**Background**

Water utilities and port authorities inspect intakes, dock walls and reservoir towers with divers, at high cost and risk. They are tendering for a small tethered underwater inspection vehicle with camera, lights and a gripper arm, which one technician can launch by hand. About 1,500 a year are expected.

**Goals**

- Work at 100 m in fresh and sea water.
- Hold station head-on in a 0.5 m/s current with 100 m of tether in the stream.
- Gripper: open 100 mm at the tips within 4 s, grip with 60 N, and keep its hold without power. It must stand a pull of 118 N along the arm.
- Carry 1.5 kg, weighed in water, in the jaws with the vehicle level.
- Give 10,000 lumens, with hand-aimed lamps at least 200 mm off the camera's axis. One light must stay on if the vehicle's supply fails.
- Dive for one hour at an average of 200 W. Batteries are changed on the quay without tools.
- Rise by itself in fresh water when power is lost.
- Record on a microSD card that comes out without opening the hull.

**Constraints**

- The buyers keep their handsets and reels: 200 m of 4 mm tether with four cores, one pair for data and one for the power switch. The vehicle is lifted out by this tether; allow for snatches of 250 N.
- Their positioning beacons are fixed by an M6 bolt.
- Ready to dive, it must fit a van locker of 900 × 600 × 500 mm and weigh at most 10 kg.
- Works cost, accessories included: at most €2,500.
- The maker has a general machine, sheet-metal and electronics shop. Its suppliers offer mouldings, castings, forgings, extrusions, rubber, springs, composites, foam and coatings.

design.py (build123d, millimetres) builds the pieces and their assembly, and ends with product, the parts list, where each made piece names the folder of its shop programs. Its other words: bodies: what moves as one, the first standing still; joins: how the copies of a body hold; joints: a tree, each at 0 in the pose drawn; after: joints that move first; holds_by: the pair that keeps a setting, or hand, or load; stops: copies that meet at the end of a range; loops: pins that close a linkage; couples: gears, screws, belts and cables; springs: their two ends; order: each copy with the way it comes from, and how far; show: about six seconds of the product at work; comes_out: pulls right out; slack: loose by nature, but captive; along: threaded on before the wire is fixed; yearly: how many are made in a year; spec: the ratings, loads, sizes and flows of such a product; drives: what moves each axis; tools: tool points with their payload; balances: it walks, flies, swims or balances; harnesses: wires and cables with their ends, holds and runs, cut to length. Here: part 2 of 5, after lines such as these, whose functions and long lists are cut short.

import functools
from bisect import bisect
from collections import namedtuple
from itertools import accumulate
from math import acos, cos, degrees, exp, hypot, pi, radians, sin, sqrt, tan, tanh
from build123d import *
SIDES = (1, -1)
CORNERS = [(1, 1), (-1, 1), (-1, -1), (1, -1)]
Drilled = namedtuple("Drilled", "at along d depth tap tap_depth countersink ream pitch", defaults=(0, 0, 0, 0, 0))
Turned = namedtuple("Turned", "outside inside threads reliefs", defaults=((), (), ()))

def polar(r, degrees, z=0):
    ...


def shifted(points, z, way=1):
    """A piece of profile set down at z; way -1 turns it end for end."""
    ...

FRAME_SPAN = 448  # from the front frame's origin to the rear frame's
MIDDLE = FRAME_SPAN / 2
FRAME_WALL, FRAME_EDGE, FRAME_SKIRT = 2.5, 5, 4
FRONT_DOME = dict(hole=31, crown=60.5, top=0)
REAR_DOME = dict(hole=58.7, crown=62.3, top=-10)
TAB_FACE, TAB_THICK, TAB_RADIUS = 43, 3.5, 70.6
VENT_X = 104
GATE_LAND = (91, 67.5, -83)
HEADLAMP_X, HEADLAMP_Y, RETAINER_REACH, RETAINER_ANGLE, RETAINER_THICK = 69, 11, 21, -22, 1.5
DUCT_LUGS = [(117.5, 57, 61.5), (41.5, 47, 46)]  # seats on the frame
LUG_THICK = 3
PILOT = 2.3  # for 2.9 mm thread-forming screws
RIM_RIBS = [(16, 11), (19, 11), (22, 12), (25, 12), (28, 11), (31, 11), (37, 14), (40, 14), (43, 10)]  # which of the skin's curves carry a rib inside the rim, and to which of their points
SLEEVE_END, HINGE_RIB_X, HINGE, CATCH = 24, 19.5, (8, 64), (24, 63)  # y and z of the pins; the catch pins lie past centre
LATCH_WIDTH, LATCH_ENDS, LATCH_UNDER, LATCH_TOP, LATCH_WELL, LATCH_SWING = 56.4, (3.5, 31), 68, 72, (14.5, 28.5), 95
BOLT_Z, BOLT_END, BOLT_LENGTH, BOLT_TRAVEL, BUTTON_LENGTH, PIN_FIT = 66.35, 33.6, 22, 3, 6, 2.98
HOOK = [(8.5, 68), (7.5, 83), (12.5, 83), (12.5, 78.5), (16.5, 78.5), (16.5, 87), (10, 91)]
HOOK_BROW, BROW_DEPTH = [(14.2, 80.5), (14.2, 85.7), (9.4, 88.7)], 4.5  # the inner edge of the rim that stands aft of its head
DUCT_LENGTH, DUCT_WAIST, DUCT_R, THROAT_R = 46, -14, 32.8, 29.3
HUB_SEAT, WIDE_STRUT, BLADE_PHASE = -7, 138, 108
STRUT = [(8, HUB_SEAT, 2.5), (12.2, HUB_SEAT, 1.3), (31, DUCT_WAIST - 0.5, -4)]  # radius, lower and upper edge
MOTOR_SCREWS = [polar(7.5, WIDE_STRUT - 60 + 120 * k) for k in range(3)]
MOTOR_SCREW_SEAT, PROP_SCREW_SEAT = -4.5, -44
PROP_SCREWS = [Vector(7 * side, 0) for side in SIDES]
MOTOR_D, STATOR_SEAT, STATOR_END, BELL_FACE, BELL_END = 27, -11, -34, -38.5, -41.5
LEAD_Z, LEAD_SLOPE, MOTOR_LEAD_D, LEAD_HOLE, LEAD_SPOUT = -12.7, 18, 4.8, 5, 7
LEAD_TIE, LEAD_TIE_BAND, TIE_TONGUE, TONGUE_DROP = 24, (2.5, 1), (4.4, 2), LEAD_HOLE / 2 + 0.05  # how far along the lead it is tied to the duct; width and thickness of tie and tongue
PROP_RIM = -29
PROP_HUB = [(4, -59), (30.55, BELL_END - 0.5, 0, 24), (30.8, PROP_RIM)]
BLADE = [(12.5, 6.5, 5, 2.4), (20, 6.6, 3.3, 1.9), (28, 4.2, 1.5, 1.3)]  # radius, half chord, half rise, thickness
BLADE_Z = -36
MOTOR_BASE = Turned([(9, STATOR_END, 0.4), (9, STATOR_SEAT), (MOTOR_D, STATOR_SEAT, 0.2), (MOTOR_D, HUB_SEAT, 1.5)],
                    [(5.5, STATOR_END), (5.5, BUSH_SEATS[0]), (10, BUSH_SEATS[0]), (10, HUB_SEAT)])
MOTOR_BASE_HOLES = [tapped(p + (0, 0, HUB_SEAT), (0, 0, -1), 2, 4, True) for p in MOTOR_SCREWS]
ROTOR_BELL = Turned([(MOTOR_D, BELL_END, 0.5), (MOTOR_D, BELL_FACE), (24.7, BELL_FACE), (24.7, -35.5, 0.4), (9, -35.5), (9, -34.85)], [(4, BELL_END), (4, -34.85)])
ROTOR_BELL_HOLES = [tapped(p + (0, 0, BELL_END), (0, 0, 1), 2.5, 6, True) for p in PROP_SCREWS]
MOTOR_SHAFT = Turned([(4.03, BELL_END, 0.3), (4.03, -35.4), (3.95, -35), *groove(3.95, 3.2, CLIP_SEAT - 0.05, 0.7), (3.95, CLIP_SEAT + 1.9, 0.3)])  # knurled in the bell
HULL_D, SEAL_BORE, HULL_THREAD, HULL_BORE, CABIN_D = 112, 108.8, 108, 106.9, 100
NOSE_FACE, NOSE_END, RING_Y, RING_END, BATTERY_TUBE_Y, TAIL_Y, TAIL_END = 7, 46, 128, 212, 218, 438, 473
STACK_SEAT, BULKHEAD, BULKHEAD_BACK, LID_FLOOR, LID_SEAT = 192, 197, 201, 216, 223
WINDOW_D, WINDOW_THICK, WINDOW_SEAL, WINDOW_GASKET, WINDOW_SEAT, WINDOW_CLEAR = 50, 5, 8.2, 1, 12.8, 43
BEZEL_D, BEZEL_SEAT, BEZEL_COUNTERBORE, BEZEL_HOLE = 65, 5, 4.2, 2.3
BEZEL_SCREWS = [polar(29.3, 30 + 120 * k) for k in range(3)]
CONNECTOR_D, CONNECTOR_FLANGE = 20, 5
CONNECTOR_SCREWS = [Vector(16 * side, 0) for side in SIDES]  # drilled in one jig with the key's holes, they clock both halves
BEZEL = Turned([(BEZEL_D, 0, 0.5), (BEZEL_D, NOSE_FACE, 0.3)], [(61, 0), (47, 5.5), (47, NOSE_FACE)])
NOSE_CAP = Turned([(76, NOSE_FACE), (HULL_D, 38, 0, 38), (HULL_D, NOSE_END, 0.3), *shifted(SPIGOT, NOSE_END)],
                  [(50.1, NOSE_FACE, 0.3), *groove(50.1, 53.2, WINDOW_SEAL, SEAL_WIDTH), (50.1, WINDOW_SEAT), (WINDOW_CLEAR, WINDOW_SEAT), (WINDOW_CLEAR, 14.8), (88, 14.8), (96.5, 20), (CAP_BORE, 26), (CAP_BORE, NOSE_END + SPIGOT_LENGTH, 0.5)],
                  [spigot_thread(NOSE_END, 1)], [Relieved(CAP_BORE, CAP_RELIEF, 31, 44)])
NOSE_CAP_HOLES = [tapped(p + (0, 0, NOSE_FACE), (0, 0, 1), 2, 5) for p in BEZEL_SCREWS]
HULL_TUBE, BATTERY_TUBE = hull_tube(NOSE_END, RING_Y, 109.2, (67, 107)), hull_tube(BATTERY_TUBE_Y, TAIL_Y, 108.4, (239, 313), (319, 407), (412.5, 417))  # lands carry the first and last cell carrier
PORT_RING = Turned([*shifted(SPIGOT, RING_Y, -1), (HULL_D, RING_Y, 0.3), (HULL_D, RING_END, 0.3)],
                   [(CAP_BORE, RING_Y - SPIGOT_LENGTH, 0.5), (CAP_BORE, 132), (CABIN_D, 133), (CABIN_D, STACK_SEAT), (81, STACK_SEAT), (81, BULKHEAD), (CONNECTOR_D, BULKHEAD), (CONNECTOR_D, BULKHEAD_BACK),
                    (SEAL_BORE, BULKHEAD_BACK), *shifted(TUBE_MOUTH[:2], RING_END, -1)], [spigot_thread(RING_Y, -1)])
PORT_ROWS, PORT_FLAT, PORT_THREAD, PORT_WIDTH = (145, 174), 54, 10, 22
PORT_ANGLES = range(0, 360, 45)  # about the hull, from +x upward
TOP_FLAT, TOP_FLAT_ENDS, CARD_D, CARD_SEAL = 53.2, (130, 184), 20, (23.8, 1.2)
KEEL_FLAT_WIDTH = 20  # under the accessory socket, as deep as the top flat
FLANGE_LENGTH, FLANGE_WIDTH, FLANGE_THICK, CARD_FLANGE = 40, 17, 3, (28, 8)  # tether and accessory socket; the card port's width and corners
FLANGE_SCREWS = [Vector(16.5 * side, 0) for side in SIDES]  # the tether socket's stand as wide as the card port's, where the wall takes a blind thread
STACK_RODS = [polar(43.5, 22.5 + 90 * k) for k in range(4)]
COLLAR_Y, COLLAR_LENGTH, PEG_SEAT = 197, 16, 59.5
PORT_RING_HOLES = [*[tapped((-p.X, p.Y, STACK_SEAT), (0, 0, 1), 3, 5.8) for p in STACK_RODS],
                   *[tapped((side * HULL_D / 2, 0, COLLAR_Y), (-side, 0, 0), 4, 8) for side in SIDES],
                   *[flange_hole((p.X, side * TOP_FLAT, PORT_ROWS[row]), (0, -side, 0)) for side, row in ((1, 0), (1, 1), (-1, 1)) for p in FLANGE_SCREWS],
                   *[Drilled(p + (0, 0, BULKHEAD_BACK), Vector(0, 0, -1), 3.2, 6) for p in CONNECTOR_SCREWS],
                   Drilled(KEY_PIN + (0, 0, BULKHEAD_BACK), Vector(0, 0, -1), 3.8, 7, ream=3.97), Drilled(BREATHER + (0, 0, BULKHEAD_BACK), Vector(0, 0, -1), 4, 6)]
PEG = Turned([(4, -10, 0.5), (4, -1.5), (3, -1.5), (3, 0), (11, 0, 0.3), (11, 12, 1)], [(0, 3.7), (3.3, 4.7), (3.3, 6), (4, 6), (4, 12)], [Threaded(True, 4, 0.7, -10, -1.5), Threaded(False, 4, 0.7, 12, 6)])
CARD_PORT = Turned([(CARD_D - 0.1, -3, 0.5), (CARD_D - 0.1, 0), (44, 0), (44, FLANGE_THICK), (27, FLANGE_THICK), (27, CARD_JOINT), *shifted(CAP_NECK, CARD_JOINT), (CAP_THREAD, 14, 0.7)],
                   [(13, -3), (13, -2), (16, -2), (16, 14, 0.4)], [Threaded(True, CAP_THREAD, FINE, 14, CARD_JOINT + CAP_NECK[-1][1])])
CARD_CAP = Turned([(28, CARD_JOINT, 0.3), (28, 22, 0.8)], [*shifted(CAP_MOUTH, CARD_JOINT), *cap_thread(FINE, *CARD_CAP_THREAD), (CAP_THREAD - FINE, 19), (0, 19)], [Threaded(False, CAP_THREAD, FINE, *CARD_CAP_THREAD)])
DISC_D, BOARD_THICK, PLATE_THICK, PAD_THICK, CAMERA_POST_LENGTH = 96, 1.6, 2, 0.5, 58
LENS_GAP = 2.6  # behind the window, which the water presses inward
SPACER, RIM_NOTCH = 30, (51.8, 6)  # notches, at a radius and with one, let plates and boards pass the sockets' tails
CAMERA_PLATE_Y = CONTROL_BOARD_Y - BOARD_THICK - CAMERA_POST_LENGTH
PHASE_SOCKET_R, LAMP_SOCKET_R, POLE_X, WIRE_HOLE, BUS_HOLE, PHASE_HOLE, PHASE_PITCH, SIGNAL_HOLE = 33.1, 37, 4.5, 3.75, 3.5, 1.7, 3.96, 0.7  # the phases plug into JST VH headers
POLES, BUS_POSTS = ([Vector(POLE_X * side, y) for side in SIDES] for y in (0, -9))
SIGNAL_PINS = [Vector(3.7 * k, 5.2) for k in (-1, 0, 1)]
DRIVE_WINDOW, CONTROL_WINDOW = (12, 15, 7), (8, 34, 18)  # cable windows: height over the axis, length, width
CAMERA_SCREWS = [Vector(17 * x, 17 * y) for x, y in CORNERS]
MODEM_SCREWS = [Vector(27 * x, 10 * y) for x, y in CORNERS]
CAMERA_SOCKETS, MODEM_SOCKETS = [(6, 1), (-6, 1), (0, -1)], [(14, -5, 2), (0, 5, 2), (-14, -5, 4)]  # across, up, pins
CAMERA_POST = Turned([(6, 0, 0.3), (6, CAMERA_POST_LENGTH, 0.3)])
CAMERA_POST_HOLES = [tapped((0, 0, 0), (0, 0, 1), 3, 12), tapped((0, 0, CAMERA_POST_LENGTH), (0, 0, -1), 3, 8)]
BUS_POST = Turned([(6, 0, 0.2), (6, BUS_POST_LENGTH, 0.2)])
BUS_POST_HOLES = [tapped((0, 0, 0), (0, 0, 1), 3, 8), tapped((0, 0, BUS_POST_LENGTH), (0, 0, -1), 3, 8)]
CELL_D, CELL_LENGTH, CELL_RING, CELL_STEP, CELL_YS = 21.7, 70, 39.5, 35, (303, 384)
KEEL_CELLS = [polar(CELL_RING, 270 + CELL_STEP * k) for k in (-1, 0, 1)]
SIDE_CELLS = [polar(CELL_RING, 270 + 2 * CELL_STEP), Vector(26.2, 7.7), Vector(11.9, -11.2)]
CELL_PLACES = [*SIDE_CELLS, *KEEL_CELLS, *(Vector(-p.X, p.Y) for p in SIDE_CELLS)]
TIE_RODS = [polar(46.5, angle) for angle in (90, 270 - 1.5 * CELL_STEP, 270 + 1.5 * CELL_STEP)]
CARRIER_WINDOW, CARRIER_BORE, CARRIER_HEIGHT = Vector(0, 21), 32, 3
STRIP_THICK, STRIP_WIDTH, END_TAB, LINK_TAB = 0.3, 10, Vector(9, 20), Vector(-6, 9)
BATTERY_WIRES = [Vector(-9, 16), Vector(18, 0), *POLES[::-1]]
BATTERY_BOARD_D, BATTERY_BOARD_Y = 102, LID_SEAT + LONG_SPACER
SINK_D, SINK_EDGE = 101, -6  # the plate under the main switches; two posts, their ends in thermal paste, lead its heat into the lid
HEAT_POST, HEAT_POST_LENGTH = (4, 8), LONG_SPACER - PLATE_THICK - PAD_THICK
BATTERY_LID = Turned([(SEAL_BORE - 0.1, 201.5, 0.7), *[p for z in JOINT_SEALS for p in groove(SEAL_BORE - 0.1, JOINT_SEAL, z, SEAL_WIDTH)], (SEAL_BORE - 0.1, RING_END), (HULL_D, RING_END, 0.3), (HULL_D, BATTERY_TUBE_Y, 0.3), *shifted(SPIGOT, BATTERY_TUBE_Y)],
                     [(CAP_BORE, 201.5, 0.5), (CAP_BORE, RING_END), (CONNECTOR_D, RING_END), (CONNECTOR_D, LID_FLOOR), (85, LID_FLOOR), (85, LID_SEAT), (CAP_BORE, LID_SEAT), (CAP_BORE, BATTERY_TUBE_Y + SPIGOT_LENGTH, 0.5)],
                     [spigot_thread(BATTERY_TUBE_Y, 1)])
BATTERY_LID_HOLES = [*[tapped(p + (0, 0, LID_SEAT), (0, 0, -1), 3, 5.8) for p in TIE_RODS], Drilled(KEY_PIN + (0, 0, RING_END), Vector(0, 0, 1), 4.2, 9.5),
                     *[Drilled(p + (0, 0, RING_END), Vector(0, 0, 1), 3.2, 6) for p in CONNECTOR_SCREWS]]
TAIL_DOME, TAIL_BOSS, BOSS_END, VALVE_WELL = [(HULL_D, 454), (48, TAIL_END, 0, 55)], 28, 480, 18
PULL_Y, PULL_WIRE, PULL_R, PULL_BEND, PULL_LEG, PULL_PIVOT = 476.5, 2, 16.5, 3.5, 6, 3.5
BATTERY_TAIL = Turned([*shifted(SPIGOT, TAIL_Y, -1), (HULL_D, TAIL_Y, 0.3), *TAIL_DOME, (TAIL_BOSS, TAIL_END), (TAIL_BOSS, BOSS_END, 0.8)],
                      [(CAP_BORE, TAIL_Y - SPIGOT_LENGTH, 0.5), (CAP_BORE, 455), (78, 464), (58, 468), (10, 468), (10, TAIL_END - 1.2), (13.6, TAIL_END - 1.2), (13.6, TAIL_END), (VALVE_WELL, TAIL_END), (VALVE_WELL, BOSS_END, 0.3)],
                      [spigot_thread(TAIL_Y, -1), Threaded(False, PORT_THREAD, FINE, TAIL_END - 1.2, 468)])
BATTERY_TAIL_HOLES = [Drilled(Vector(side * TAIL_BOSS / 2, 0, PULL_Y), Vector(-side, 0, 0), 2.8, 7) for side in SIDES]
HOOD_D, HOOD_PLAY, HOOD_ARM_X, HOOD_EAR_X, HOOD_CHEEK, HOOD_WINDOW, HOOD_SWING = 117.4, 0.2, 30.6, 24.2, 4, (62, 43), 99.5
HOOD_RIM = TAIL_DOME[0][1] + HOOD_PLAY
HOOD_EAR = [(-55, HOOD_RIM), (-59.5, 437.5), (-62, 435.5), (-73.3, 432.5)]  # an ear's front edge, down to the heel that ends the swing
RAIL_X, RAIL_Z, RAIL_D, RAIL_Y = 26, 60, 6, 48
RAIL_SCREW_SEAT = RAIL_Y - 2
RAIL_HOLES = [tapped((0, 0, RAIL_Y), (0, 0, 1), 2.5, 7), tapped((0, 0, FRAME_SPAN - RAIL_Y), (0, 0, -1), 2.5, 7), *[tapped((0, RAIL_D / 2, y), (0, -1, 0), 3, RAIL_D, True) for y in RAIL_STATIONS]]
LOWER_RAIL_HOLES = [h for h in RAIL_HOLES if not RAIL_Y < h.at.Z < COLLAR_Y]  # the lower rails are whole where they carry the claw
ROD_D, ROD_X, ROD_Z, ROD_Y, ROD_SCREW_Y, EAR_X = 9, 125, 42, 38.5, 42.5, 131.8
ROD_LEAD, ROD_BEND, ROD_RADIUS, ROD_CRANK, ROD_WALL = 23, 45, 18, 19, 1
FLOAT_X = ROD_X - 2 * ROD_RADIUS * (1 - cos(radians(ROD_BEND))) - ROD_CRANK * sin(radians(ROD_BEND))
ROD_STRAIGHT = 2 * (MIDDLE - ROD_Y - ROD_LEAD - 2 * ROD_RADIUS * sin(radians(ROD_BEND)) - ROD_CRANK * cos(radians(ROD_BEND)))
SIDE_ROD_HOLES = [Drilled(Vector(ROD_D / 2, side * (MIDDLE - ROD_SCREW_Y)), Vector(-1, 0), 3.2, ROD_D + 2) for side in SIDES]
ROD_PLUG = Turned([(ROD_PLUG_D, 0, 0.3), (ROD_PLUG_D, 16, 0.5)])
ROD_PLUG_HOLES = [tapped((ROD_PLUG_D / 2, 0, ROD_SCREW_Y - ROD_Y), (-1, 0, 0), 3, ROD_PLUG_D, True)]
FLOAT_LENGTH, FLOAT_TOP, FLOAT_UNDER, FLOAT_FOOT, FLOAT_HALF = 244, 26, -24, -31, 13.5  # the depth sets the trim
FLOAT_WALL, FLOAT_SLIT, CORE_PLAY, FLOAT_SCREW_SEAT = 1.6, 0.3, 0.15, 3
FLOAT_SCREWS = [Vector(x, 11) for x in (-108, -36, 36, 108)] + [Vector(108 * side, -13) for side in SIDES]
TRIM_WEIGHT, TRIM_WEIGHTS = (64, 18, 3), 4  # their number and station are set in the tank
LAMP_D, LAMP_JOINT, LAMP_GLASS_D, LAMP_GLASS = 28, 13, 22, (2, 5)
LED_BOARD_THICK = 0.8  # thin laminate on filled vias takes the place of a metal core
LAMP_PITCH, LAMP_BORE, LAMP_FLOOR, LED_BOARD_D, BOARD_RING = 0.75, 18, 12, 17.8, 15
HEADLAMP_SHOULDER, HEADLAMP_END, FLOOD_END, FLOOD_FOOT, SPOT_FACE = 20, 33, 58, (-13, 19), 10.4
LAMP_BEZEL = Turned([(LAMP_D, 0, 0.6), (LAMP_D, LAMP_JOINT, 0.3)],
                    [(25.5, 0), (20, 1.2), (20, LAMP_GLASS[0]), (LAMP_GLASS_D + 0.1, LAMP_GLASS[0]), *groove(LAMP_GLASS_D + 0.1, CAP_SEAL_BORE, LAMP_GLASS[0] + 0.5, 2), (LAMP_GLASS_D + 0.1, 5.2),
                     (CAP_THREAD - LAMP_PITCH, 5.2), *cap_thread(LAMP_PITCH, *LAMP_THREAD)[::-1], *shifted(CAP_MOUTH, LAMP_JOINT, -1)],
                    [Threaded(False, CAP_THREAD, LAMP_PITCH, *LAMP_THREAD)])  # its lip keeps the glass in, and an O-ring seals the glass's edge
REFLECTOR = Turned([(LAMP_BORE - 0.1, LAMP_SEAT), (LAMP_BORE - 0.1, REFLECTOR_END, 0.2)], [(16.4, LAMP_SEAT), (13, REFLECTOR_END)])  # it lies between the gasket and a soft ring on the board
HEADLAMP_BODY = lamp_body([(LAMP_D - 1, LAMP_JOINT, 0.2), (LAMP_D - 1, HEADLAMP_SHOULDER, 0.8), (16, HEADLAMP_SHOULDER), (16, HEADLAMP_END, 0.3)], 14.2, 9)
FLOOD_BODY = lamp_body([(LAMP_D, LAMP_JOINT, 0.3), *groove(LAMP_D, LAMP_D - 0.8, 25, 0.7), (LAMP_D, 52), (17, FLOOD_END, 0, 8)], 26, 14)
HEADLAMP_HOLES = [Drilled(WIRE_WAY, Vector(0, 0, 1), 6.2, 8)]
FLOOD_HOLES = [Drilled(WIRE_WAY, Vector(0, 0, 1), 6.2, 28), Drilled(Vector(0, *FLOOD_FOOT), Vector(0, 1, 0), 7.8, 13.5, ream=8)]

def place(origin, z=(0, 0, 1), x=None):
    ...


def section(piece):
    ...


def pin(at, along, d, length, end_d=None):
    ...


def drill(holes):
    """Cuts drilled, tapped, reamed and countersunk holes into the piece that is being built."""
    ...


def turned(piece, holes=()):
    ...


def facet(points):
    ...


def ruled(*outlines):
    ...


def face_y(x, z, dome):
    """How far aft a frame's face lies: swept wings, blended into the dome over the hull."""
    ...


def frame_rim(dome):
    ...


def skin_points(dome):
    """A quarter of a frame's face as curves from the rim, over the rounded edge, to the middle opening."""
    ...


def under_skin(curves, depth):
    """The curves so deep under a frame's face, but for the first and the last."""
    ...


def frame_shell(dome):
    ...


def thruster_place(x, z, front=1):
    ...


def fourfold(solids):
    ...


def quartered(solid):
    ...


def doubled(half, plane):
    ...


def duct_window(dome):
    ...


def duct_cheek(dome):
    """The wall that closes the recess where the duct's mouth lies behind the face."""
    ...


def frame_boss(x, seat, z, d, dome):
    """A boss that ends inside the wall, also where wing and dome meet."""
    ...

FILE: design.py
def rim_ribs(dome):
    """Ribs across the inside of the rim, from its skirt to the back of the face."""
    grid, ribs = under_skin(skin_points(dome), FRAME_WALL / 2), []
    for curve in (grid[k - 1][1:reach] for k, reach in RIM_RIBS):
        across = (curve[-1] - curve[0]).cross(Vector(0, 1, 0)).normalized()
        flat = [p - across * (p - curve[0]).dot(across) for p in curve]
        flanks = [[p + across * side * (0.6 + 0.015 * (curve[0].Y - p.Y)) for p in flat] for side in SIDES]
        ribs.append(Solid.make_loft([Wire([Edge.make_spline(flank, parameters=list(range(len(flank)))), Edge.make_line(flank[-1], flank[0])]) for flank in flanks], ruled=True))
    return ribs


def rail_counterbore():
    return [pin((RAIL_X, RAIL_SCREW_SEAT, RAIL_Z), (0, -1, 0), 4.9, 8, 5.2), pin((RAIL_X, RAIL_SCREW_SEAT, RAIL_Z), (0, 1, 0), 2.8, RAIL_Y - RAIL_SCREW_SEAT)]


def ear_hole():
    return pin((EAR_X, ROD_SCREW_Y, ROD_Z), (1, 0, 0), 6.4, 40).fuse(pin((EAR_X, ROD_SCREW_Y, ROD_Z), (-1, 0, 0), 3.4, 3))


def frame_blank(dome, *ribs):
    """What both end frames share: ribbed shell, duct windows and bosses, rail tabs, ears for the side rods. One quarter, mirrored twice."""
    rim = frame_rim(dome)
    root = [rim @ t - (rim % t).rotate(Axis.Z, 90) * 1.4 for t in (0, 0.03, 0.06, 0.09, 0.12, 0.15, 0.18)]
    root = [Vector(-p.X, p.Y) for p in root[:0:-1]] + root

    def tab_outline(y, radius):
        left, right = polar(radius, 115), polar(radius, 65)
        return Plane.XZ.offset(-y) * Wire([Edge.make_spline(root), Edge.make_line(root[-1], right), Edge.make_three_point_arc(right, (0, radius), left), Edge.make_line(left, root[0])])

    with BuildPart() as tab:
        add(Solid.make_loft([tab_outline(TAB_FACE, TAB_RADIUS - 0.2), tab_outline(TAB_FACE + TAB_THICK, TAB_RADIUS)], ruled=True))
        add(pin((RAIL_X, TAB_FACE + 1, RAIL_Z), (0, 1, 0), 9.2, 8, 8.9))
    with BuildPart() as quarter:
        add(quartered(frame_shell(dome)))
        add(quartered(tab.part), clean=False)
        middle, thick = (EAR_X + ROD_X + ROD_D / 2) / 2, EAR_X - ROD_X - ROD_D / 2
        ear = ruled(*[[(middle + x * (thick / 2 - 0.012 * y), ROD_SCREW_Y + y, ROD_Z + z * half) for x, z in CORNERS] for y, half in ((-5, 5.5), (2.5, 4.5), (4.5, 2))])
        web = ruled(*[[(middle - 0.7 + x * half, ROD_SCREW_Y + y + z * lean, ROD_Z - 1 + z * (half + 4)) for x, z in CORNERS] for y, lean, half in ((-8.2, 2.5, 0.85), (-4.5, 0, 0.7))])
        add([ear.fuse(web), duct_cheek(dome), *rim_ribs(dome)], clean=False)
        add([frame_boss(*lug, 5.8, dome) for lug in DUCT_LUGS], clean=False)
        add(duct_window(dome), mode=Mode.SUBTRACT, clean=False)
        sockets = [pin((RAIL_X, RAIL_Y, RAIL_Z), (0, 1, 0), RAIL_D + 0.1, 5, RAIL_D + 0.3), *(pin(lug, (0, -1, 0), PILOT + 0.2, 8, PILOT) for lug in DUCT_LUGS)]
        add([*sockets, ear_hole()], mode=Mode.SUBTRACT, clean=False)
        add(rail_counterbore(), mode=Mode.SUBTRACT, clean=False)
        for rib in ribs:
            add(rib, clean=False)
    return doubled(doubled(quarter.part.solid(), Plane.YZ), Plane.XY).fuse(Pos(GATE_LAND) * Pos(-2, -1.5) * Solid.make_box(4, 3, 1.8))


def side_vents():
    def star(y, size):
        tips = [Vector(VENT_X + p.X, y, p.Y) for p in (polar(1.25 * size, 180), polar(size, 290), polar(size, 70))]
        return Wire([Edge.make_three_point_arc(a, (a + b) * 0.38 + Vector(VENT_X, y, 0) * 0.24, b) for a, b in zip(tips, tips[1:] + tips[:1])])
    vent = Solid.make_loft([star(4, 15), star(19, 6.5)], ruled=True)
    return [vent, vent.mirror(Plane.YZ)]


def front_openings():
    return [pin((0, -3, 0), (0, 1, 0), BEZEL_D + 1.2, 9, BEZEL_D + 0.1), *(pin((x * HEADLAMP_X, HEADLAMP_Y, 0), (0, -1, 0), 24.5, 12, 35) for x in SIDES), *side_vents()]


@functools.cache
def make_front_frame():
    with BuildPart() as frame:
        add(frame_blank(FRONT_DOME), clean=False)
        seat, screw = HEADLAMP_Y + HEADLAMP_SHOULDER, polar(RETAINER_REACH, RETAINER_ANGLE) + (HEADLAMP_X, 0)
        add([frame_boss(x * HEADLAMP_X, HEADLAMP_Y + 6, 0, 32, FRONT_DOME) for x in SIDES], clean=False)
        add([frame_boss(x * screw.X, seat, screw.Y, 5.8, FRONT_DOME) for x in SIDES], clean=False)
        add(front_openings(), mode=Mode.SUBTRACT, clean=False)
        sockets = [pin((x * HEADLAMP_X, HEADLAMP_Y, 0), (0, 1, 0), LAMP_D + 0.2, 7, LAMP_D + 0.5) for x in SIDES]
        add(sockets + [pin((x * screw.X, seat, screw.Y), (0, -1, 0), PILOT + 0.2, 12, PILOT - 0.1) for x in SIDES], mode=Mode.SUBTRACT, clean=False)
    return frame.part


def rear_openings():
    return [pin((0, 0, 0), (0, 1, 0), HULL_D + 1.4, 26, HULL_D + 0.5), *side_vents()]


def battery_sleeve():
    """The sleeve round the battery; it tapers away from the frame's wall on both sides, and webs join it to the ducts' cheeks."""
    wall = [(-70, face_y(p.X, p.Y, REAR_DOME) + 1.5, p.Y) for p in (polar(59.6, a) for a in range(-90, 91, 12))]
    outside = Solid.extrude(facet([*wall, (-70, 0, 70), (-70, 0, -70)]), (140, 0, 0))
    web = ruled(*[[Plane.XZ.from_local_coords(polar(r, a, -y)) for r, y in ((58.2, front), (60.7, front), (60.5, back), (58.3, back))] for a, front, back in ((26, 12, 13), (28.5, 13, 21), (33, 15.3, 23.5), (37.5, 18, 23.5), (42, 21, 23.5))])
    return pin((0, SLEEVE_END, 0), (0, -1, 0), 117.8, 21.5, 118.3).fuse(pin((0, SLEEVE_END, 0), (0, -1, 0), 119, 22.5, 118.5) & outside, *fourfold([web]))


def pin_holes(face, pins, d, depth, ream=0):
    """Holes across, from both sides, for pins at (y, z)."""
    return [Drilled(Vector(x * face, *p), Vector(-x, 0, 0), d, depth, ream=ream) for p in pins for x in SIDES]


def rib_holes():
    return pin_holes(HINGE_RIB_X + 2, [(HINGE[0], z * HINGE[1]) for z in SIDES], 3.2, 6)


def hinge_rib():
    return ruled(*[[(HINGE_RIB_X + x * half, y, high if z > 0 else low) for x, z in CORNERS]
                   for y, half, low, high in ((3, 1.8, 54.6, 65.5), (5, 1.85, 54.6, 67.4), (22, 2.05, 54.9, 67.6), (30, 2.15, 57.2, 67.7), (TAB_FACE + TAB_THICK, 2.3, 58.6, 67.9))])


def tether_hook():
    """A T on the rail tab; gussets on both faces of its stem lead the tether's pull into the shell, and the latch's bolt snaps under a ramp between them."""
    back = TAB_FACE + TAB_THICK
    with BuildPart() as hook:
        with BuildSketch(Plane.XZ.offset(-back)) as outline:
            Polygon(*HOOK, *[(-x, z) for x, z in HOOK[::-1]], align=None)
            fillet(outline.vertices().filter_by(lambda v: v.Y > 70), 1.8)
        extrude(amount=TAB_THICK, taper=2)
        with BuildSketch(Plane.XZ.offset(-TAB_FACE - 0.5)):
            offset(outline.sketch, -0.2)
            Polygon((20, 60), (20, HOOK_BROW[0][1]), *HOOK_BROW, *[(-x, z) for x, z in HOOK_BROW[::-1]], (-20, HOOK_BROW[0][1]), (-20, 60), align=None, mode=Mode.SUBTRACT)
        extrude(amount=BROW_DEPTH, taper=2)
        for x, sections in [*((5.6 * side, ((31.5, 1.1, 60.6, 70), (37, 1.2, 61, 71), (TAB_FACE + 1, 1.3, 61.2, 89))) for side in SIDES),
                            (0, ((31.6, 5, 68.25, 68.9), (33.8, 5, 68.22, 71.8), (TAB_FACE + 1, 5.2, 68.1, 72))), (0, ((back - 1, 2, 61.5, 90), (back + 6, 1.2, 62, 68)))]:
            add(ruled(*[[(x + a * half, y, high if b > 0 else low) for a, b in CORNERS] for y, half, low, high in sections]))
    return hook.part


@functools.cache
def make_rear_frame(drilled=True):
    with BuildPart() as frame:
        add(frame_blank(REAR_DOME, hinge_rib()), clean=False)
        add([battery_sleeve(), tether_hook()], clean=False)
        add(rear_openings() + [pin(h.at - h.along, h.along, h.d, h.depth) for h in rib_holes() * drilled], mode=Mode.SUBTRACT, clean=False)
    return frame.part


def latch_holes():
    return [*pin_holes(LATCH_WIDTH / 2, [HINGE], 2.8, 18, PIN_FIT), *pin_holes(LATCH_WIDTH / 2, [CATCH], 2.8, 8, PIN_FIT), Drilled(Vector(0, LATCH_ENDS[1], BOLT_Z), Vector(0, -1, 0), 3.2, 21)]


def latch_windows():
    """The button's well, and the notches over the frame's ribs."""
    with BuildPart() as windows:
        with BuildSketch(Plane.XY.offset(LATCH_TOP + 1)):
            with Locations((0, LATCH_WELL[1] + 0.08)):
                for width, length in ((9.5, BUTTON_LENGTH + BOLT_TRAVEL), (5.2, LATCH_WELL[1] - LATCH_WELL[0])):
                    RectangleRounded(width, length + 0.16, 0.4, align=(Align.CENTER, Align.MAX))
            with Locations(*[(x * HINGE_RIB_X, HINGE[0] - 1) for x in SIDES]):
                RectangleRounded(5.4, 14, 1)
        extrude(amount=-11, taper=0.7)
    return windows.part


def make_battery_latch(drilled=True):
    """Hinges on the rear frame's upper ribs; its catch pins drop into the notches of the hood's arms."""
    aft, front = LATCH_ENDS
    with BuildPart() as latch:
        with BuildSketch(Plane.XY.offset(LATCH_UNDER)) as cover:
            half = [(LATCH_WIDTH / 2, aft), (LATCH_WIDTH / 2, TAB_FACE - 2), (HINGE_RIB_X - 1, TAB_FACE - 2), (HINGE_RIB_X - 4, front)]
            Polygon(*half, *[(-x, y) for x, y in half[::-1]], align=None)
            fillet(cover.vertices(), 1.5)
        extrude(amount=LATCH_TOP - LATCH_UNDER + 1, taper=8)
        add(pin((0, 0, LATCH_TOP - 240), (0, 1, 0), 480, 40).rotate(Axis((0, 0, LATCH_TOP - 240), (0, 1, 0)), 120), mode=Mode.INTERSECT)  # crown
        with BuildSketch(Plane.XY.offset(LATCH_UNDER)):  # cheeks on both sides of each rib
            with Locations(*[(x * (LATCH_WIDTH / 2 - 3), (aft + front) / 2) for x in SIDES]):
                RectangleRounded(6, front - aft, 1.5)
            with Locations(*[(x * (HINGE_RIB_X - 4.9), HINGE[0]) for x in SIDES]):
                RectangleRounded(4.4, 2 * (HINGE[0] - aft), 1.5)
        extrude(amount=-8.5, taper=0.7)
        with BuildSketch(Plane.XY.offset(LATCH_UNDER)):  # walls of the well
            with Locations((0, sum(LATCH_WELL) / 2)):
                RectangleRounded(14, 2 * front - sum(LATCH_WELL), 2)
        extrude(amount=-5, taper=0.7)
        add(latch_windows(), mode=Mode.SUBTRACT)
        drill(latch_holes() * drilled)
    return latch.part


def button_holes():
    return [Drilled(Vector(0, BUTTON_LENGTH / 2, 0), Vector(0, -1, 0), 2.8, BUTTON_LENGTH + 2, ream=PIN_FIT)]


def make_latch_button(drilled=True):
    with BuildPart() as button:
        with BuildSketch() as outline:
            RectangleRounded(8.8, BUTTON_LENGTH, 1.2)
        extrude(outline.sketch, 9, taper=1)
        extrude(outline.sketch, -3.2, taper=1)
        fillet(button.faces().sort_by(Axis.Z)[-1].edges(), 0.8)
        drill(button_holes() * drilled)
    return button.part


def hood_cheek(x, edge, arc, parting):
    """A plate that stands on the hood and tapers both ways from the parting; edge and arc are its outline as (height, z)."""
    with BuildPart() as cheek:
        with BuildSketch(Plane.YZ.offset(x)):
            with BuildLine():
                Polyline(*edge)
                ThreePointArc(edge[-1], arc, edge[0])
            make_face()
        extrude(amount=HOOD_CHEEK, both=True)
        add(ruled(*[[(x + a * (HOOD_CHEEK / 2 - abs(z) / 100), 80 * b, parting + z) for a, b in CORNERS] for z in (-40, 0, 40)]), mode=Mode.INTERSECT)
    return [cheek.part, cheek.part.mirror(Plane.YZ)]


def hood_notch():
    with BuildPart() as notch:
        with BuildSketch(Plane.YZ):
            with Locations((CATCH[1], FRAME_SPAN - CATCH[0])):
                Polygon((-2, 1.6), (-2, -1.45), (2, -1.55), (40, -6), (40, 12), (1.5, 1.7), align=None)  # the pin bears on the forward flank
        extrude(amount=HOOD_ARM_X + 5, both=True)
    return notch.part


def hood_holes():
    return pin_holes(HOOD_EAR_X + HOOD_CHEEK / 2, [(-HINGE[1], FRAME_SPAN - HINGE[0])], 2.8, 6, PIN_FIT)


def make_battery_hood(drilled=True):
    """A strap over the battery's dome: two ears hinge on the rear frame's lower ribs, two notched arms reach the latch."""
    with BuildPart() as hood:
        revolve(section(Turned([(HOOD_D, HOOD_RIM), (HOOD_D - 0.4, 456), (49, 476.2, 0, 58)])))
        add(ruled(*[[(a * (HOOD_ARM_X + HOOD_CHEEK / 2 - z / 100), 80 * b, HOOD_RIM + z) for a, b in CORNERS] for z in (0, 25)]), mode=Mode.INTERSECT)
        add(hood_cheek(HOOD_ARM_X, [(24, 470.5), (40, HOOD_RIM), (52, HOOD_RIM), (56.5, 418), (65, 418), (66, 420), (66.4, HOOD_RIM), (64.5, 457.5)], (46, 466.2), HOOD_RIM))
        add(hood_cheek(HOOD_EAR_X, [(-34, 469.5), (-44, HOOD_RIM), *HOOD_EAR, (-68, 452)], (-54, 463.5), HOOD_EAR[-1][1] - 1))
        revolve(section(Turned(shifted(TAIL_DOME, HOOD_PLAY))), mode=Mode.SUBTRACT)
        with BuildSketch(Plane.XY.offset(BOSS_END)):
            SlotOverall(*HOOD_WINDOW, rotation=90)
        extrude(amount=-12, taper=2, mode=Mode.SUBTRACT)
        add(hood_notch(), mode=Mode.SUBTRACT)
        drill(hood_holes() * drilled)
    return hood.part


# ---------------------------------------------------------------- thruster

def duct_lug(lug, grow=0):
    """A lug's outline, drawn out along the duct, and the plane of its seat."""
    duct = Plane(thruster_place(1, 1))
    seat = Plane(origin=duct.to_local_coords(Vector(lug)), z_dir=duct.to_local_coords(duct.origin + (0, 1, 0)))
    middle = seat.origin + seat.z_dir * LUG_THICK / 2
    out = Vector(middle.X, middle.Y).normalized()
    reach, side = hypot(middle.X, middle.Y), out.rotate(Axis.Z, 90)
    corners = [(31.5, 6 + grow), (reach + 2 + grow, 4.2 + grow), (reach + 3.6 + grow, 2 + grow)]
    outline = [out * r + side * w for r, w in corners] + [out * r - side * w for r, w in corners[::-1]]
    return Solid.extrude(facet([p + (0, 0, 5) for p in outline]), (0, 0, -DUCT_LENGTH - 10)), seat


def lead_way():
    """Where the motor's cable leaves the stator, and its way under the wide strut."""
    return polar(MOTOR_D / 2, WIDE_STRUT, LEAD_Z), polar(cos(radians(LEAD_SLOPE)), WIDE_STRUT, -sin(radians(LEAD_SLOPE)))


def lead_tie_place():
    """On the lead's axis, z along it and y toward the duct's mouth."""
    start, along = lead_way()
    return place(start + along * LEAD_TIE, along, polar(1, WIDE_STRUT + 90))


def tie_tongue(grow=0):
    """The outline of the tongue under the lead, drawn out along the duct, and the plane that the lead lies on. Its wide end keeps the tie on."""
    half, reach = TIE_TONGUE[0] / 2 + grow, MOTOR_D / 2 + LEAD_TIE * cos(radians(LEAD_SLOPE))
    corners = [(31.5, half), (reach + 1 - grow, half), (reach + 1 - grow, half + 1.2), (reach + 3 + grow, half + 1.2)]
    prism = Solid.extrude(facet([(r, side * w, 5) for side in SIDES for r, w in corners[::side]]), (0, 0, -DUCT_LENGTH - 10))
    return prism.rotate(Axis.Z, WIDE_STRUT), Plane(lead_tie_place() * place((0, -TONGUE_DROP, 0), (0, -1, 0)))


def duct_tabs(grow=0):
    return [*((*duct_lug(lug, grow), LUG_THICK) for lug in DUCT_LUGS), (*tie_tongue(grow), TIE_TONGUE[1])]


def duct_holes():
    start, along = lead_way()
    seats = [duct_lug(lug)[1] for lug in DUCT_LUGS]
    return [Drilled(start + along * 21, -along, LEAD_HOLE, 8), *(Drilled(s.origin + s.z_dir * LUG_THICK, -s.z_dir, 3.2, LUG_THICK + 1.2) for s in seats)]


def make_duct(hand, drilled=True):
    with BuildPart() as duct:
        revolve(section(Turned([(62, -DUCT_LENGTH, 0.3), (2 * DUCT_R - 0.4, -35), (2 * DUCT_R, DUCT_WAIST), (65, 0, 0.4)], [(59.2, -DUCT_LENGTH, 0.3), (2 * THROAT_R, DUCT_WAIST), (61.6, 0, 0.4)])))
        revolve(section(Turned([(24, HUB_SEAT), (2.5, 9, 0, 24)])))  # nose cone
        for k in range(3):
            if k:
                strut = ruled(*[[(r, -1.1, low), (r, 1.1, low), (r, 0.6, high), (r, -0.6, high)] for r, low, high in STRUT])
            else:
                strut = ruled(*[[(r, -4.2, low), (r, 4.2, low), (r, 3.2, low + 3.2), (r, -3.2, low + 3.2)] for r, low, high in STRUT])
            add(strut.rotate(Axis.Z, WIDE_STRUT + 120 * k))
        bosses = [pin(p + (0, 0, HUB_SEAT), (0, 0, 1), 7, 16, 7.5) for p in MOTOR_SCREWS]
        add(turned(Turned([(19.4, HUB_SEAT), (2, 6.3, 0, 22)])).cut(*bosses), mode=Mode.SUBTRACT)
        add(pin((0, 0, HUB_SEAT), (0, 0, 1), 9, 1.8, 8.8), mode=Mode.SUBTRACT)  # room for the shaft's shim and clip
        for p in MOTOR_SCREWS:
            add([pin(p + (0, 0, MOTOR_SCREW_SEAT), (0, 0, 1), 4.2, 14, 4.6), pin(p + (0, 0, HUB_SEAT), (0, 0, 1), 2.3, 3)], mode=Mode.SUBTRACT)
        for prism, seat, thick in duct_tabs():
            add(prism.split(seat, Keep.TOP).split(seat.offset(thick), Keep.BOTTOM))
        drill(duct_holes() * drilled)
        if hand < 0:
            mirror(about=Plane.XZ, mode=Mode.REPLACE)
    return duct.part


def make_duct_a():
    return make_duct(1)


def make_duct_b():
    return make_duct(-1)


def blade_section(r, chord, rise, thick):
    lead, trail, middle, land = Vector(r, chord, BLADE_Z + rise), Vector(r, -chord, BLADE_Z - rise), Vector(r, 0, BLADE_Z), Vector(0, 0, 0.4)
    belly = Vector(0, 0, thick / 2)
    return Wire([Edge.make_spline([lead + land, middle + belly, trail + land]), Edge.make_line(trail + land, trail - land),
                 Edge.make_spline([trail - land, middle - belly, lead - land]), Edge.make_line(lead - land, lead + land)])


def blade_shadow(margin):
    """The room ahead of a blade, seen along the shaft."""
    def outline(r, chord, rise, _):
        return [(r, chord + margin, BLADE_Z + rise), (r, -chord - margin, BLADE_Z - rise), (r, -chord - margin, PROP_RIM + 1), (r, chord + margin, PROP_RIM + 1)]
    return Solid.make_loft([Wire.make_polygon(outline(*row)) for row in BLADE]).fuse(Solid.extrude(facet(outline(*BLADE[-1])), (1, 0, 0)))


def make_propeller(hand):
    with BuildPart() as propeller:
        revolve(section(Turned(PROP_HUB)))
        with PolarLocations(0, 3):
            add(Solid.make_loft([blade_section(*row) for row in BLADE]))
        add(pin((0, 0, BELL_END), (0, 0, 1), MOTOR_D + 0.1, PROP_RIM - BELL_END, MOTOR_D + 0.4), mode=Mode.SUBTRACT)  # cup over the rotor
        bosses = [pin(p + (0, 0, BELL_END), (0, 0, -1), 8.2, 18, 8.8) for p in PROP_SCREWS]
        webs = [pin(p * 1.6 + (0, 0, BELL_END), (0, 0, -1), 5, 18, 5.6) for p in PROP_SCREWS]
        add(turned(Turned([(3.4, -56.4), (4, -52), (14.4, -52), (25.4, BELL_END, 0, 22)])).cut(*bosses, *webs), mode=Mode.SUBTRACT)
        for p in PROP_SCREWS:
            add([pin(p + (0, 0, PROP_SCREW_SEAT), (0, 0, -1), 4.9, 16, 5.3), pin(p + (0, 0, BELL_END), (0, 0, -1), 2.8, 3)], mode=Mode.SUBTRACT)
        if hand < 0:
            mirror(about=Plane.XZ, mode=Mode.REPLACE)
    return propeller.part


def make_propeller_a():
    return make_propeller(1)


def make_propeller_b():
    return make_propeller(-1)


def make_motor_base():
    return turned(MOTOR_BASE, MOTOR_BASE_HOLES)


def make_rotor_bell():
    return turned(ROTOR_BELL, ROTOR_BELL_HOLES)


def make_motor_shaft():
    return turned(MOTOR_SHAFT)


def make_stator():
    """Nine wound teeth on a foot. Its maker pots windings, joints and the end of the polyurethane lead in one, with a spout round the jacket."""
    with BuildPart() as stator:
        revolve(section(Turned([(12, STATOR_END), (12, -16), (MOTOR_D, -16), (MOTOR_D, STATOR_SEAT)], [(9.05, STATOR_END), (9.05, STATOR_SEAT)])))
        with Locations((0, 0, -25)), PolarLocations(7.3, 9):
            Box(3.6, 3.6, 17.5)
        with Locations((0, 0, -25)), PolarLocations(9.6, 9):
            Box(1.2, 5.4, 14)
        start, along = lead_way()
        add(pin(start - along * 1.5, along, MOTOR_LEAD_D + 1.4, LEAD_SPOUT + 1.5, MOTOR_LEAD_D + 1).cut(pin((0, 0, STATOR_SEAT), (0, 0, 1), MOTOR_D + 0.4, 5)))
    return stator.part


def make_lead_tie():
    (width, band), under = LEAD_TIE_BAND, -TONGUE_DROP - TIE_TONGUE[1]
    with BuildPart() as tie:
        with BuildSketch():
            with BuildLine():
                arc = CenterArc((0, 0), MOTOR_LEAD_D / 2, 0, 180)
                Polyline(arc @ 1, (-TIE_TONGUE[0] / 2, under), (TIE_TONGUE[0] / 2, under), arc @ 0)
            loop = make_face()
            offset(amount=band)
            with Locations((0, under)):
                Rectangle(4.4, 3.6, align=(Align.CENTER, Align.MAX))  # head
            add(loop, mode=Mode.SUBTRACT)
        extrude(amount=width / 2, both=True)
    return tie.part


def make_magnet_ring():
    with BuildPart() as ring:
        revolve(section(Turned([(MOTOR_D, BELL_FACE), (MOTOR_D, -16.6)], [(24.8, BELL_FACE), (24.8, -16.6)])))
        with Locations((0, 0, -25)), PolarLocations(11.8, 12):
            Box(1.6, 4.6, 14)
    return ring.part


# ---------------------------------------------------------------- hull

def make_nose_cap():
    return turned(NOSE_CAP, NOSE_CAP_HOLES)


def make_camera_bezel():
    with BuildPart() as bezel:
        revolve(section(BEZEL))
        for p in BEZEL_SCREWS:
            add([pin(p, (0, 0, 1), BEZEL_COUNTERBORE, BEZEL_SEAT), pin(p, (0, 0, 1), BEZEL_HOLE, NOSE_FACE)], mode=Mode.SUBTRACT)
    return bezel.part


def make_window_gasket():
    return make_ring(WINDOW_CLEAR + 0.4, WINDOW_D - 0.2, 0, WINDOW_GASKET)


def make_hull_tube():
    return turned(HULL_TUBE)


def make_port_ring():
    with BuildPart() as ring:
        revolve(section(PORT_RING))
        for angle in (a for a in PORT_ANGLES if a != 90):
            with BuildSketch(Plane(origin=polar(PORT_FLAT, angle, sum(PORT_ROWS) / 2), x_dir=(0, 0, 1), z_dir=polar(1, angle))):
                SlotCenterToCenter(PORT_ROWS[1] - PORT_ROWS[0], PORT_WIDTH)
            extrude(amount=5, mode=Mode.SUBTRACT)
            add([pin(polar(PORT_FLAT, angle, y), polar(-1, angle), PORT_THREAD, 8) for y in PORT_ROWS], mode=Mode.SUBTRACT)
        with Locations((0, TOP_FLAT, TOP_FLAT_ENDS[0])):
            Box(FLANGE_LENGTH, 5, TOP_FLAT_ENDS[1] - TOP_FLAT_ENDS[0], align=(Align.CENTER, Align.MIN, Align.MIN), mode=Mode.SUBTRACT)
        add([pin((0, TOP_FLAT, PORT_ROWS[row]), (0, -1, 0), *size) for row, size in ((0, CARD_SEAL), (0, (CARD_D, 8)), (1, (PORT_THREAD, 8)))], mode=Mode.SUBTRACT)
        with Locations((0, -TOP_FLAT, PORT_ROWS[1])):
            Box(FLANGE_LENGTH, 5, KEEL_FLAT_WIDTH, align=(Align.CENTER, Align.MAX, Align.CENTER), mode=Mode.SUBTRACT)
        drill(PORT_RING_HOLES)
    return ring.part


def make_card_port():
    with BuildPart() as card_port:
        revolve(section(CARD_PORT))
        with BuildSketch():
            RectangleRounded(FLANGE_LENGTH, *CARD_FLANGE)
            with Locations(*FLANGE_SCREWS):
                Circle(1.35, mode=Mode.SUBTRACT)
        extrude(amount=20, both=True, mode=Mode.INTERSECT)
    return card_port.part


def make_card_cap():
    return turned(CARD_CAP)


def make_peg():
    return turned(PEG)


def collar_holes():
    return [*(Drilled(Vector(x * RAIL_X, y * (RAIL_Z + 5.5), 0), Vector(0, -y, 0), 3.2, 5) for x, y in CORNERS), *(Drilled(Vector(x * PEG_SEAT, 0, 0), Vector(-x, 0, 0), 4.2, 6) for x in SIDES)]


def make_rail_collar(drilled=True):
    half, bore = COLLAR_LENGTH / 2, HULL_D + 0.2
    with BuildPart() as collar:
        revolve(section(Turned([(117, -half), (117.3, 0), (117, half)])))
        with BuildSketch():
            with Locations(*[(x * RAIL_X, y * (RAIL_Z - 5.5)) for x, y in CORNERS]):
                RectangleRounded(10.8, 22, 2.5)
            with Locations(*[(x * (PEG_SEAT - 2), 0) for x in SIDES]):
                Rectangle(4, 12)
        extrude(amount=3, both=True, taper=1)
        for way in SIDES:
            add([pin((0, 0, 0), (0, 0, way), bore, half, bore + 0.3), *(pin((x * RAIL_X, y * RAIL_Z, 0), (0, 0, way), RAIL_D + 0.1, half, RAIL_D + 0.4) for x, y in CORNERS)], mode=Mode.SUBTRACT)
        with BuildSketch(Plane.XY.offset(half)):  # notches in the rear edge
            Rectangle(10, 2 * RAIL_Z)
        extrude(amount=-1.5, taper=5, mode=Mode.SUBTRACT)
        drill(collar_holes() * drilled)
    return collar.part

def make_rail(holes=RAIL_HOLES):
    with BuildPart() as rail:
        add(pin((0, 0, RAIL_Y), (0, 0, 1), RAIL_D, FRAME_SPAN - 2 * RAIL_Y))
        drill(holes)
    return rail.part


def make_lower_rail():
    return make_rail(LOWER_RAIL_HOLES)


def make_trim_weight():
    with BuildPart() as weight:
        with BuildSketch():
            RectangleRounded(*TRIM_WEIGHT[:2], 3)
            with GridLocations(2 * RAIL_X, 0, 2, 1):
                Circle(1.7, mode=Mode.SUBTRACT)
        extrude(amount=TRIM_WEIGHT[2])
    return weight.part


def make_side_rod():
    corner = ROD_RADIUS * tan(radians(ROD_BEND / 2))
    half = [(0, ROD_Y - MIDDLE), (0, ROD_Y - MIDDLE + ROD_LEAD + corner), (FLOAT_X - ROD_X, -ROD_STRAIGHT / 2 - corner)]
    with BuildPart() as rod:
        with BuildLine():
            FilletPolyline(*half, *[(x, -y) for x, y in half[::-1]], radius=ROD_RADIUS)
        with BuildSketch(Plane.XZ.offset(MIDDLE - ROD_Y)):
            Circle(ROD_D / 2)
            Circle(ROD_D / 2 - ROD_WALL, mode=Mode.SUBTRACT)
        sweep()
        drill(SIDE_ROD_HOLES)
    return rod.part


def make_rod_plug():
    return turned(ROD_PLUG, ROD_PLUG_HOLES)


def float_body(inset):
    end, top, low, foot = FLOAT_LENGTH / 2 - inset, FLOAT_TOP - inset, FLOAT_UNDER + inset, FLOAT_FOOT + inset
    half = [(end - 36 + 1.4 * inset, low), (end - 26 + 1.4 * inset, foot), (end, foot), (end, top)]
    with BuildPart() as body:
        with BuildSketch() as outline:
            Polygon(*half, *[(-x, y) for x, y in half[::-1]], align=None)
            fillet(outline.vertices(), 7.5 - inset)
        extrude(amount=FLOAT_HALF - inset, taper=1.5)
        fillet(body.faces().sort_by(Axis.Z)[-1].edges(), 5.5 - inset)
    return body.part


def float_shell(boss, holes, lips=()):
    with BuildPart() as shell:
        add([float_body(0), *lips])
        add(float_body(FLOAT_WALL), mode=Mode.SUBTRACT)
        add([pin(p, (0, 0, 1), boss, FLOAT_HALF - 1, boss + 0.4) for p in FLOAT_SCREWS])
        add(holes, mode=Mode.SUBTRACT)
        add(pin((-FLOAT_LENGTH, 0, 0), (1, 0, 0), ROD_D, 2 * FLOAT_LENGTH), mode=Mode.SUBTRACT)
        split(bisect_by=Plane.XY.offset(FLOAT_SLIT / 2))
    return shell.part


def make_float_outer_shell():
    return float_shell(6, [pin(p, (0, 0, 1), PILOT + 0.15, FLOAT_HALF - FLOAT_WALL, PILOT - 0.1) for p in FLOAT_SCREWS])


def make_float_inner_shell():
    """Its screws are sunk, and a lip under each foot keeps the thruster leads up."""
    holes = [hole for p in FLOAT_SCREWS for hole in (pin(p, (0, 0, 1), 3.3, FLOAT_SCREW_SEAT, 3.2), pin(p + (0, 0, FLOAT_SCREW_SEAT), (0, 0, 1), 5.9, FLOAT_HALF, 6.3))]
    lips = [ruled(*[[(end * (FLOAT_LENGTH / 2 - 15) + x * length, FLOAT_FOOT + 1.5 + y * thick, z) for x, y in CORNERS] for z, length, thick in ((FLOAT_HALF - 6, 7, 1), (FLOAT_HALF + 3, 6, 0.8))]) for end in SIDES]
    return float_shell(9, holes, lips)


def float_core_hollows():
    """The room for the side rod and for the shell's bosses."""
    with BuildPart() as hollows:
        with BuildSketch():
            for p in FLOAT_SCREWS:
                SlotCenterPoint((p.X, p.Y / 2), p, 10.4)
        extrude(amount=FLOAT_HALF, taper=1.5)
        add(pin((-FLOAT_LENGTH, 0, 0), (1, 0, 0), ROD_D + 2 * CORE_PLAY, 2 * FLOAT_LENGTH))
    return hollows.part


def make_float_core():
    with BuildPart() as core:
        add(float_body(FLOAT_WALL + CORE_PLAY))
        add(float_core_hollows(), mode=Mode.SUBTRACT)
    return core.part


# ---------------------------------------------------------------- electronics

def rim_notches():
    with BuildSketch(mode=Mode.PRIVATE) as notches:
        with PolarLocations(RIM_NOTCH[0], len(PORT_ANGLES)):
            Circle(RIM_NOTCH[1])
    return notches.sketch


def heat_spreader(thickness):
    """The rim is bedded in thermal putty, which leads the drives' heat into the hull and is not drawn"""
    with BuildPart() as plate:
        with BuildSketch():
            Circle(CABIN_D / 2 - 0.3)
            Circle(22, mode=Mode.SUBTRACT)
            add(rim_notches(), mode=Mode.SUBTRACT)
            with PolarLocations(PHASE_SOCKET_R, 4, 45):
                SlotOverall(16, 7, rotation=90, mode=Mode.SUBTRACT)
            with PolarLocations(LAMP_SOCKET_R, 2):
                Circle(5, mode=Mode.SUBTRACT)
            with Locations(*STACK_RODS):
                Circle(1.7, mode=Mode.SUBTRACT)
        extrude(amount=thickness)
    return plate.part


def make_heat_plate():
    return heat_spreader(PLATE_THICK)


def make_thermal_pad():
    return heat_spreader(PAD_THICK)


def round_board(d, holes=(), window=None, notched=False, thickness=BOARD_THICK):
    """holes: (places, diameter)."""
    with BuildPart() as board:
        with BuildSketch():
            Circle(d / 2)
            for places, size in holes:
                with Locations(*places):
                    Circle(size / 2, mode=Mode.SUBTRACT)
            if window:
                with Locations((0, window[0])):
                    SlotOverall(*window[1:], mode=Mode.SUBTRACT)
            if notched:
                add(rim_notches(), mode=Mode.SUBTRACT)
        extrude(amount=thickness)
    return board.part


def make_drive_board():
    phases = [polar(PHASE_SOCKET_R, angle) + polar(k * PHASE_PITCH, angle + 90) for angle in PORT_ANGLES[1::2] for k in (-1, 0, 1)]
    return round_board(DISC_D, [(STACK_RODS, 3.2), (POLES, WIRE_HOLE), (BUS_POSTS, BUS_HOLE), (phases, PHASE_HOLE), (SIGNAL_PINS, SIGNAL_HOLE)], DRIVE_WINDOW, notched=True)


def make_control_board():
    return round_board(DISC_D, [(STACK_RODS, 3.2)], CONTROL_WINDOW)


def make_battery_board():
    return round_board(BATTERY_BOARD_D, [(TIE_RODS, 3.2), (BATTERY_WIRES, WIRE_HOLE)])


def make_led_board():
    return round_board(LED_BOARD_D, thickness=LED_BOARD_THICK)


def make_bus_post():
    return turned(BUS_POST, BUS_POST_HOLES)


def make_camera_post():
    return turned(CAMERA_POST, CAMERA_POST_HOLES)


def make_camera_plate():
    with BuildPart() as plate:
        with BuildSketch() as outline:
            Rectangle(66, 44)
            for angle in (22.5, 112.5):
                SlotCenterToCenter(2 * STACK_RODS[0].length, 9, rotation=angle)
            fillet(outline.vertices().filter_by(lambda v: hypot(v.X, v.Y) < 30), 2)
            for points, d in ((STACK_RODS, 3.4), (CAMERA_SCREWS, 2.4), (MODEM_SCREWS, 2.4)):
                with Locations(*points):
                    Circle(d / 2, mode=Mode.SUBTRACT)
        extrude(amount=PLATE_THICK)
    return plate.part


def make_camera():
    """4K module: encoder and sensor boards on four pillars, lens and shade."""
    lens = CAMERA_PLATE_Y - PLATE_THICK - NOSE_FACE - WINDOW_THICK - LENS_GAP
    with BuildPart() as camera:
        add([pin(p, (0, 0, 1), 4, 23) for p in CAMERA_SCREWS])
        with Locations((0, 0, 5), (0, 0, 14), (0, 0, 23)):
            Box(40, 40, BOARD_THICK)
        with Locations((0, 0, 9.5)):
            Box(26, 40, 8)
        revolve(section(Turned([(20, 23), (20, 34), (15, 34), (15, lens - 4), (42, lens - 4), (42, lens - 2), (19, lens - 2), (18, lens)], [(0, lens - 0.6), (8, lens - 1.4), (10, lens - 0.8), (13, lens - 0.8), (15, lens)])))
        add([pin(p, (0, 0, 1), 2, 6) for p in CAMERA_SCREWS], mode=Mode.SUBTRACT)
        with Locations(*[(x, 20 * side, 9.5) for x, side in CAMERA_SOCKETS]):
            Box(6.4, 6.2, 4.4, mode=Mode.SUBTRACT)  # JST GH sockets
    return camera.part


def make_tether_modem():
    with BuildPart() as modem:
        add([pin(p, (0, 0, 1), 4.5, 6) for p in MODEM_SCREWS])
        with Locations((0, 0, 6.8)):
            Box(60, 28, BOARD_THICK)
        with Locations((0, 0, 11)):
            Box(46, 28, 8)
        add([pin(p, (0, 0, 1), 2, 6) for p in MODEM_SCREWS], mode=Mode.SUBTRACT)
        for x, y, pins in MODEM_SOCKETS:
            with Locations((-x, y, 15)):
                Box(1.25 * pins + 1.4, 4.4, 6.2, mode=Mode.SUBTRACT)  # JST GH sockets
    return modem.part


def make_card_reader():
    with BuildPart() as reader:
        add(pin((0, 0, -2), (0, 0, 1), 15.9, 16))
        with Locations((0, 0, 14)):
            Box(11.2, 1.2, 26, mode=Mode.SUBTRACT)  # microSD slot
    return reader.part


# ---------------------------------------------------------------- battery

def make_battery_lid():
    return turned(BATTERY_LID, BATTERY_LID_HOLES)


def make_battery_tube():
    return turned(BATTERY_TUBE)


def make_battery_tail():
    return turned(BATTERY_TAIL, BATTERY_TAIL_HOLES)


def make_pull_ring():
    """A bail whose ends are sprung into the tail's boss."""
    start, knee = PULL_R - PULL_BEND - PULL_PIVOT, -PULL_BEND - PULL_LEG
    with BuildPart() as ring:
        with BuildLine():
            for x in SIDES:
                FilletPolyline((x * start, 0), (x * PULL_R, 0), (x * PULL_R, knee), radius=PULL_BEND)
            ThreePointArc((PULL_R, knee), (0, knee - PULL_R), (-PULL_R, knee))
        with BuildSketch(Plane.YZ.offset(start)):
            Circle(PULL_WIRE / 2)
        sweep()
    return ring.part


def switch_sink(thickness):
    with BuildPart() as sink:
        with BuildSketch() as outline:
            Circle(SINK_D / 2)
            split(bisect_by=Plane.XZ.offset(-SINK_EDGE))
            fillet(outline.vertices(), 3)
            with Locations(*TIE_RODS[1:]):
                Circle(1.6, mode=Mode.SUBTRACT)
        extrude(amount=thickness)
    return sink.part


def make_battery_heat_plate():
    return switch_sink(PLATE_THICK)


def make_battery_thermal_pad():
    return switch_sink(PAD_THICK)


def make_heat_post():
    return make_ring(*HEAT_POST, 0, HEAT_POST_LENGTH)


def carrier_holes(grow=0):
    return [pin(p, (0, 0, 1), d + grow + 0.1, CARRIER_HEIGHT, d + grow) for places, d in ((CELL_PLACES, CELL_D + 0.2), (TIE_RODS, 3.2), ([CARRIER_WINDOW], CARRIER_BORE)) for p in places]


def make_cell_carrier():
    with BuildPart() as carrier:
        revolve(section(Turned([(HULL_BORE - 0.4, 0), (HULL_BORE - 0.5, CARRIER_HEIGHT)])))
        add(carrier_holes(), mode=Mode.SUBTRACT)
    return carrier.part


def cell_strip(*branches):
    """A strip that runs from cell to cell, and on to a solder tab over the cells."""
    with BuildPart() as strip:
        with BuildSketch():
            for a, b in (pair for points in branches for pair in zip(points, points[1:])):
                SlotCenterPoint((a + b) / 2, b, STRIP_WIDTH)
        extrude(amount=STRIP_THICK)
    return strip.part


def make_end_strip():
    return cell_strip(SIDE_CELLS, [SIDE_CELLS[1], END_TAB])


def make_link_strip():
    outer, upper, inner = CELL_PLACES[6:]
    return cell_strip([*KEEL_CELLS[::-1], outer, upper], [KEEL_CELLS[0], inner, LINK_TAB])


def make_thermistor():
    with BuildPart() as film:
        with Locations((0, CELL_D / 2)):
            Box(4, 3, 12)
        Cylinder(CELL_D / 2, 12, mode=Mode.SUBTRACT)
    return film.part


def connector_body(nose):
    """A flange with a face seal and two blind threads, and a nose that passes the wall."""
    with BuildPart() as body:
        with BuildSketch():
            SlotOverall(42, 27)
        extrude(amount=CONNECTOR_FLANGE)
        add(pin((0, 0, 0), (0, 0, -1), CONNECTOR_D - 0.1, nose))
        add([pin(p, (0, 0, 1), 3, CONNECTOR_FLANGE - 0.5) for p in CONNECTOR_SCREWS], mode=Mode.SUBTRACT)
    return body.part


def make_battery_plug():
    """Unequal power pins; the shorter signal pins meet last. Its tails are soldered into the rear drive board."""
    nose, tail = RING_END - CONNECTOR_FLANGE - 0.2 - BULKHEAD, PLATE_THICK + PAD_THICK + BOARD_THICK + 0.5
    with BuildPart() as plug:
        add(connector_body(nose))
        for p, d, length, tail_d in [(POLES[0], 5, 5, WIRE_HOLE - 0.15), (POLES[1], 4, 5, WIRE_HOLE - 0.15), *((p, 1, 3, SIGNAL_HOLE - 0.15) for p in SIGNAL_PINS)]:
            add([pin(p - (0, 0, nose), (0, 0, -1), d, length), pin(p + (0, 0, CONNECTOR_FLANGE), (0, 0, 1), tail_d, tail)])
    return plug.part


def make_battery_socket():
    with BuildPart() as socket:
        add(connector_body(5))
        add([pin(p + (0, 0, CONNECTOR_FLANGE), (0, 0, -1), d + 0.05, 6) for p, d in zip(POLES + SIGNAL_PINS, (5, 4, 1, 1, 1))], mode=Mode.SUBTRACT)
    return socket.part


# ---------------------------------------------------------------- lamps and light bar

def make_lamp_bezel():
    return turned(LAMP_BEZEL)


def make_reflector():
    return turned(REFLECTOR)


def make_lamp_gasket():
    return make_ring(REFLECTOR.inside[0][0] + 0.2, LAMP_GLASS_D - 0.1, 0, WINDOW_GASKET)


def make_headlamp_body():
    return turned(HEADLAMP_BODY, HEADLAMP_HOLES)


def make_lamp_retainer():
    with BuildPart() as retainer:
        with BuildSketch():
            Circle(11.5)
            SlotCenterPoint((RETAINER_REACH / 2, 0), (RETAINER_REACH, 0), 8)
            Circle(8.3, mode=Mode.SUBTRACT)
            with Locations((RETAINER_REACH, 0)):
                Circle(1.6, mode=Mode.SUBTRACT)
        extrude(amount=RETAINER_THICK)
    return retainer.part


def make_floodlight_body():
    with BuildPart() as body:
        revolve(section(FLOOD_BODY))
        add(pin((0, *FLOOD_FOOT), (0, -1, 0), SPOT_FACE, 3), mode=Mode.SUBTRACT)  # spot face for the post
        drill(FLOOD_HOLES)
    return body.part
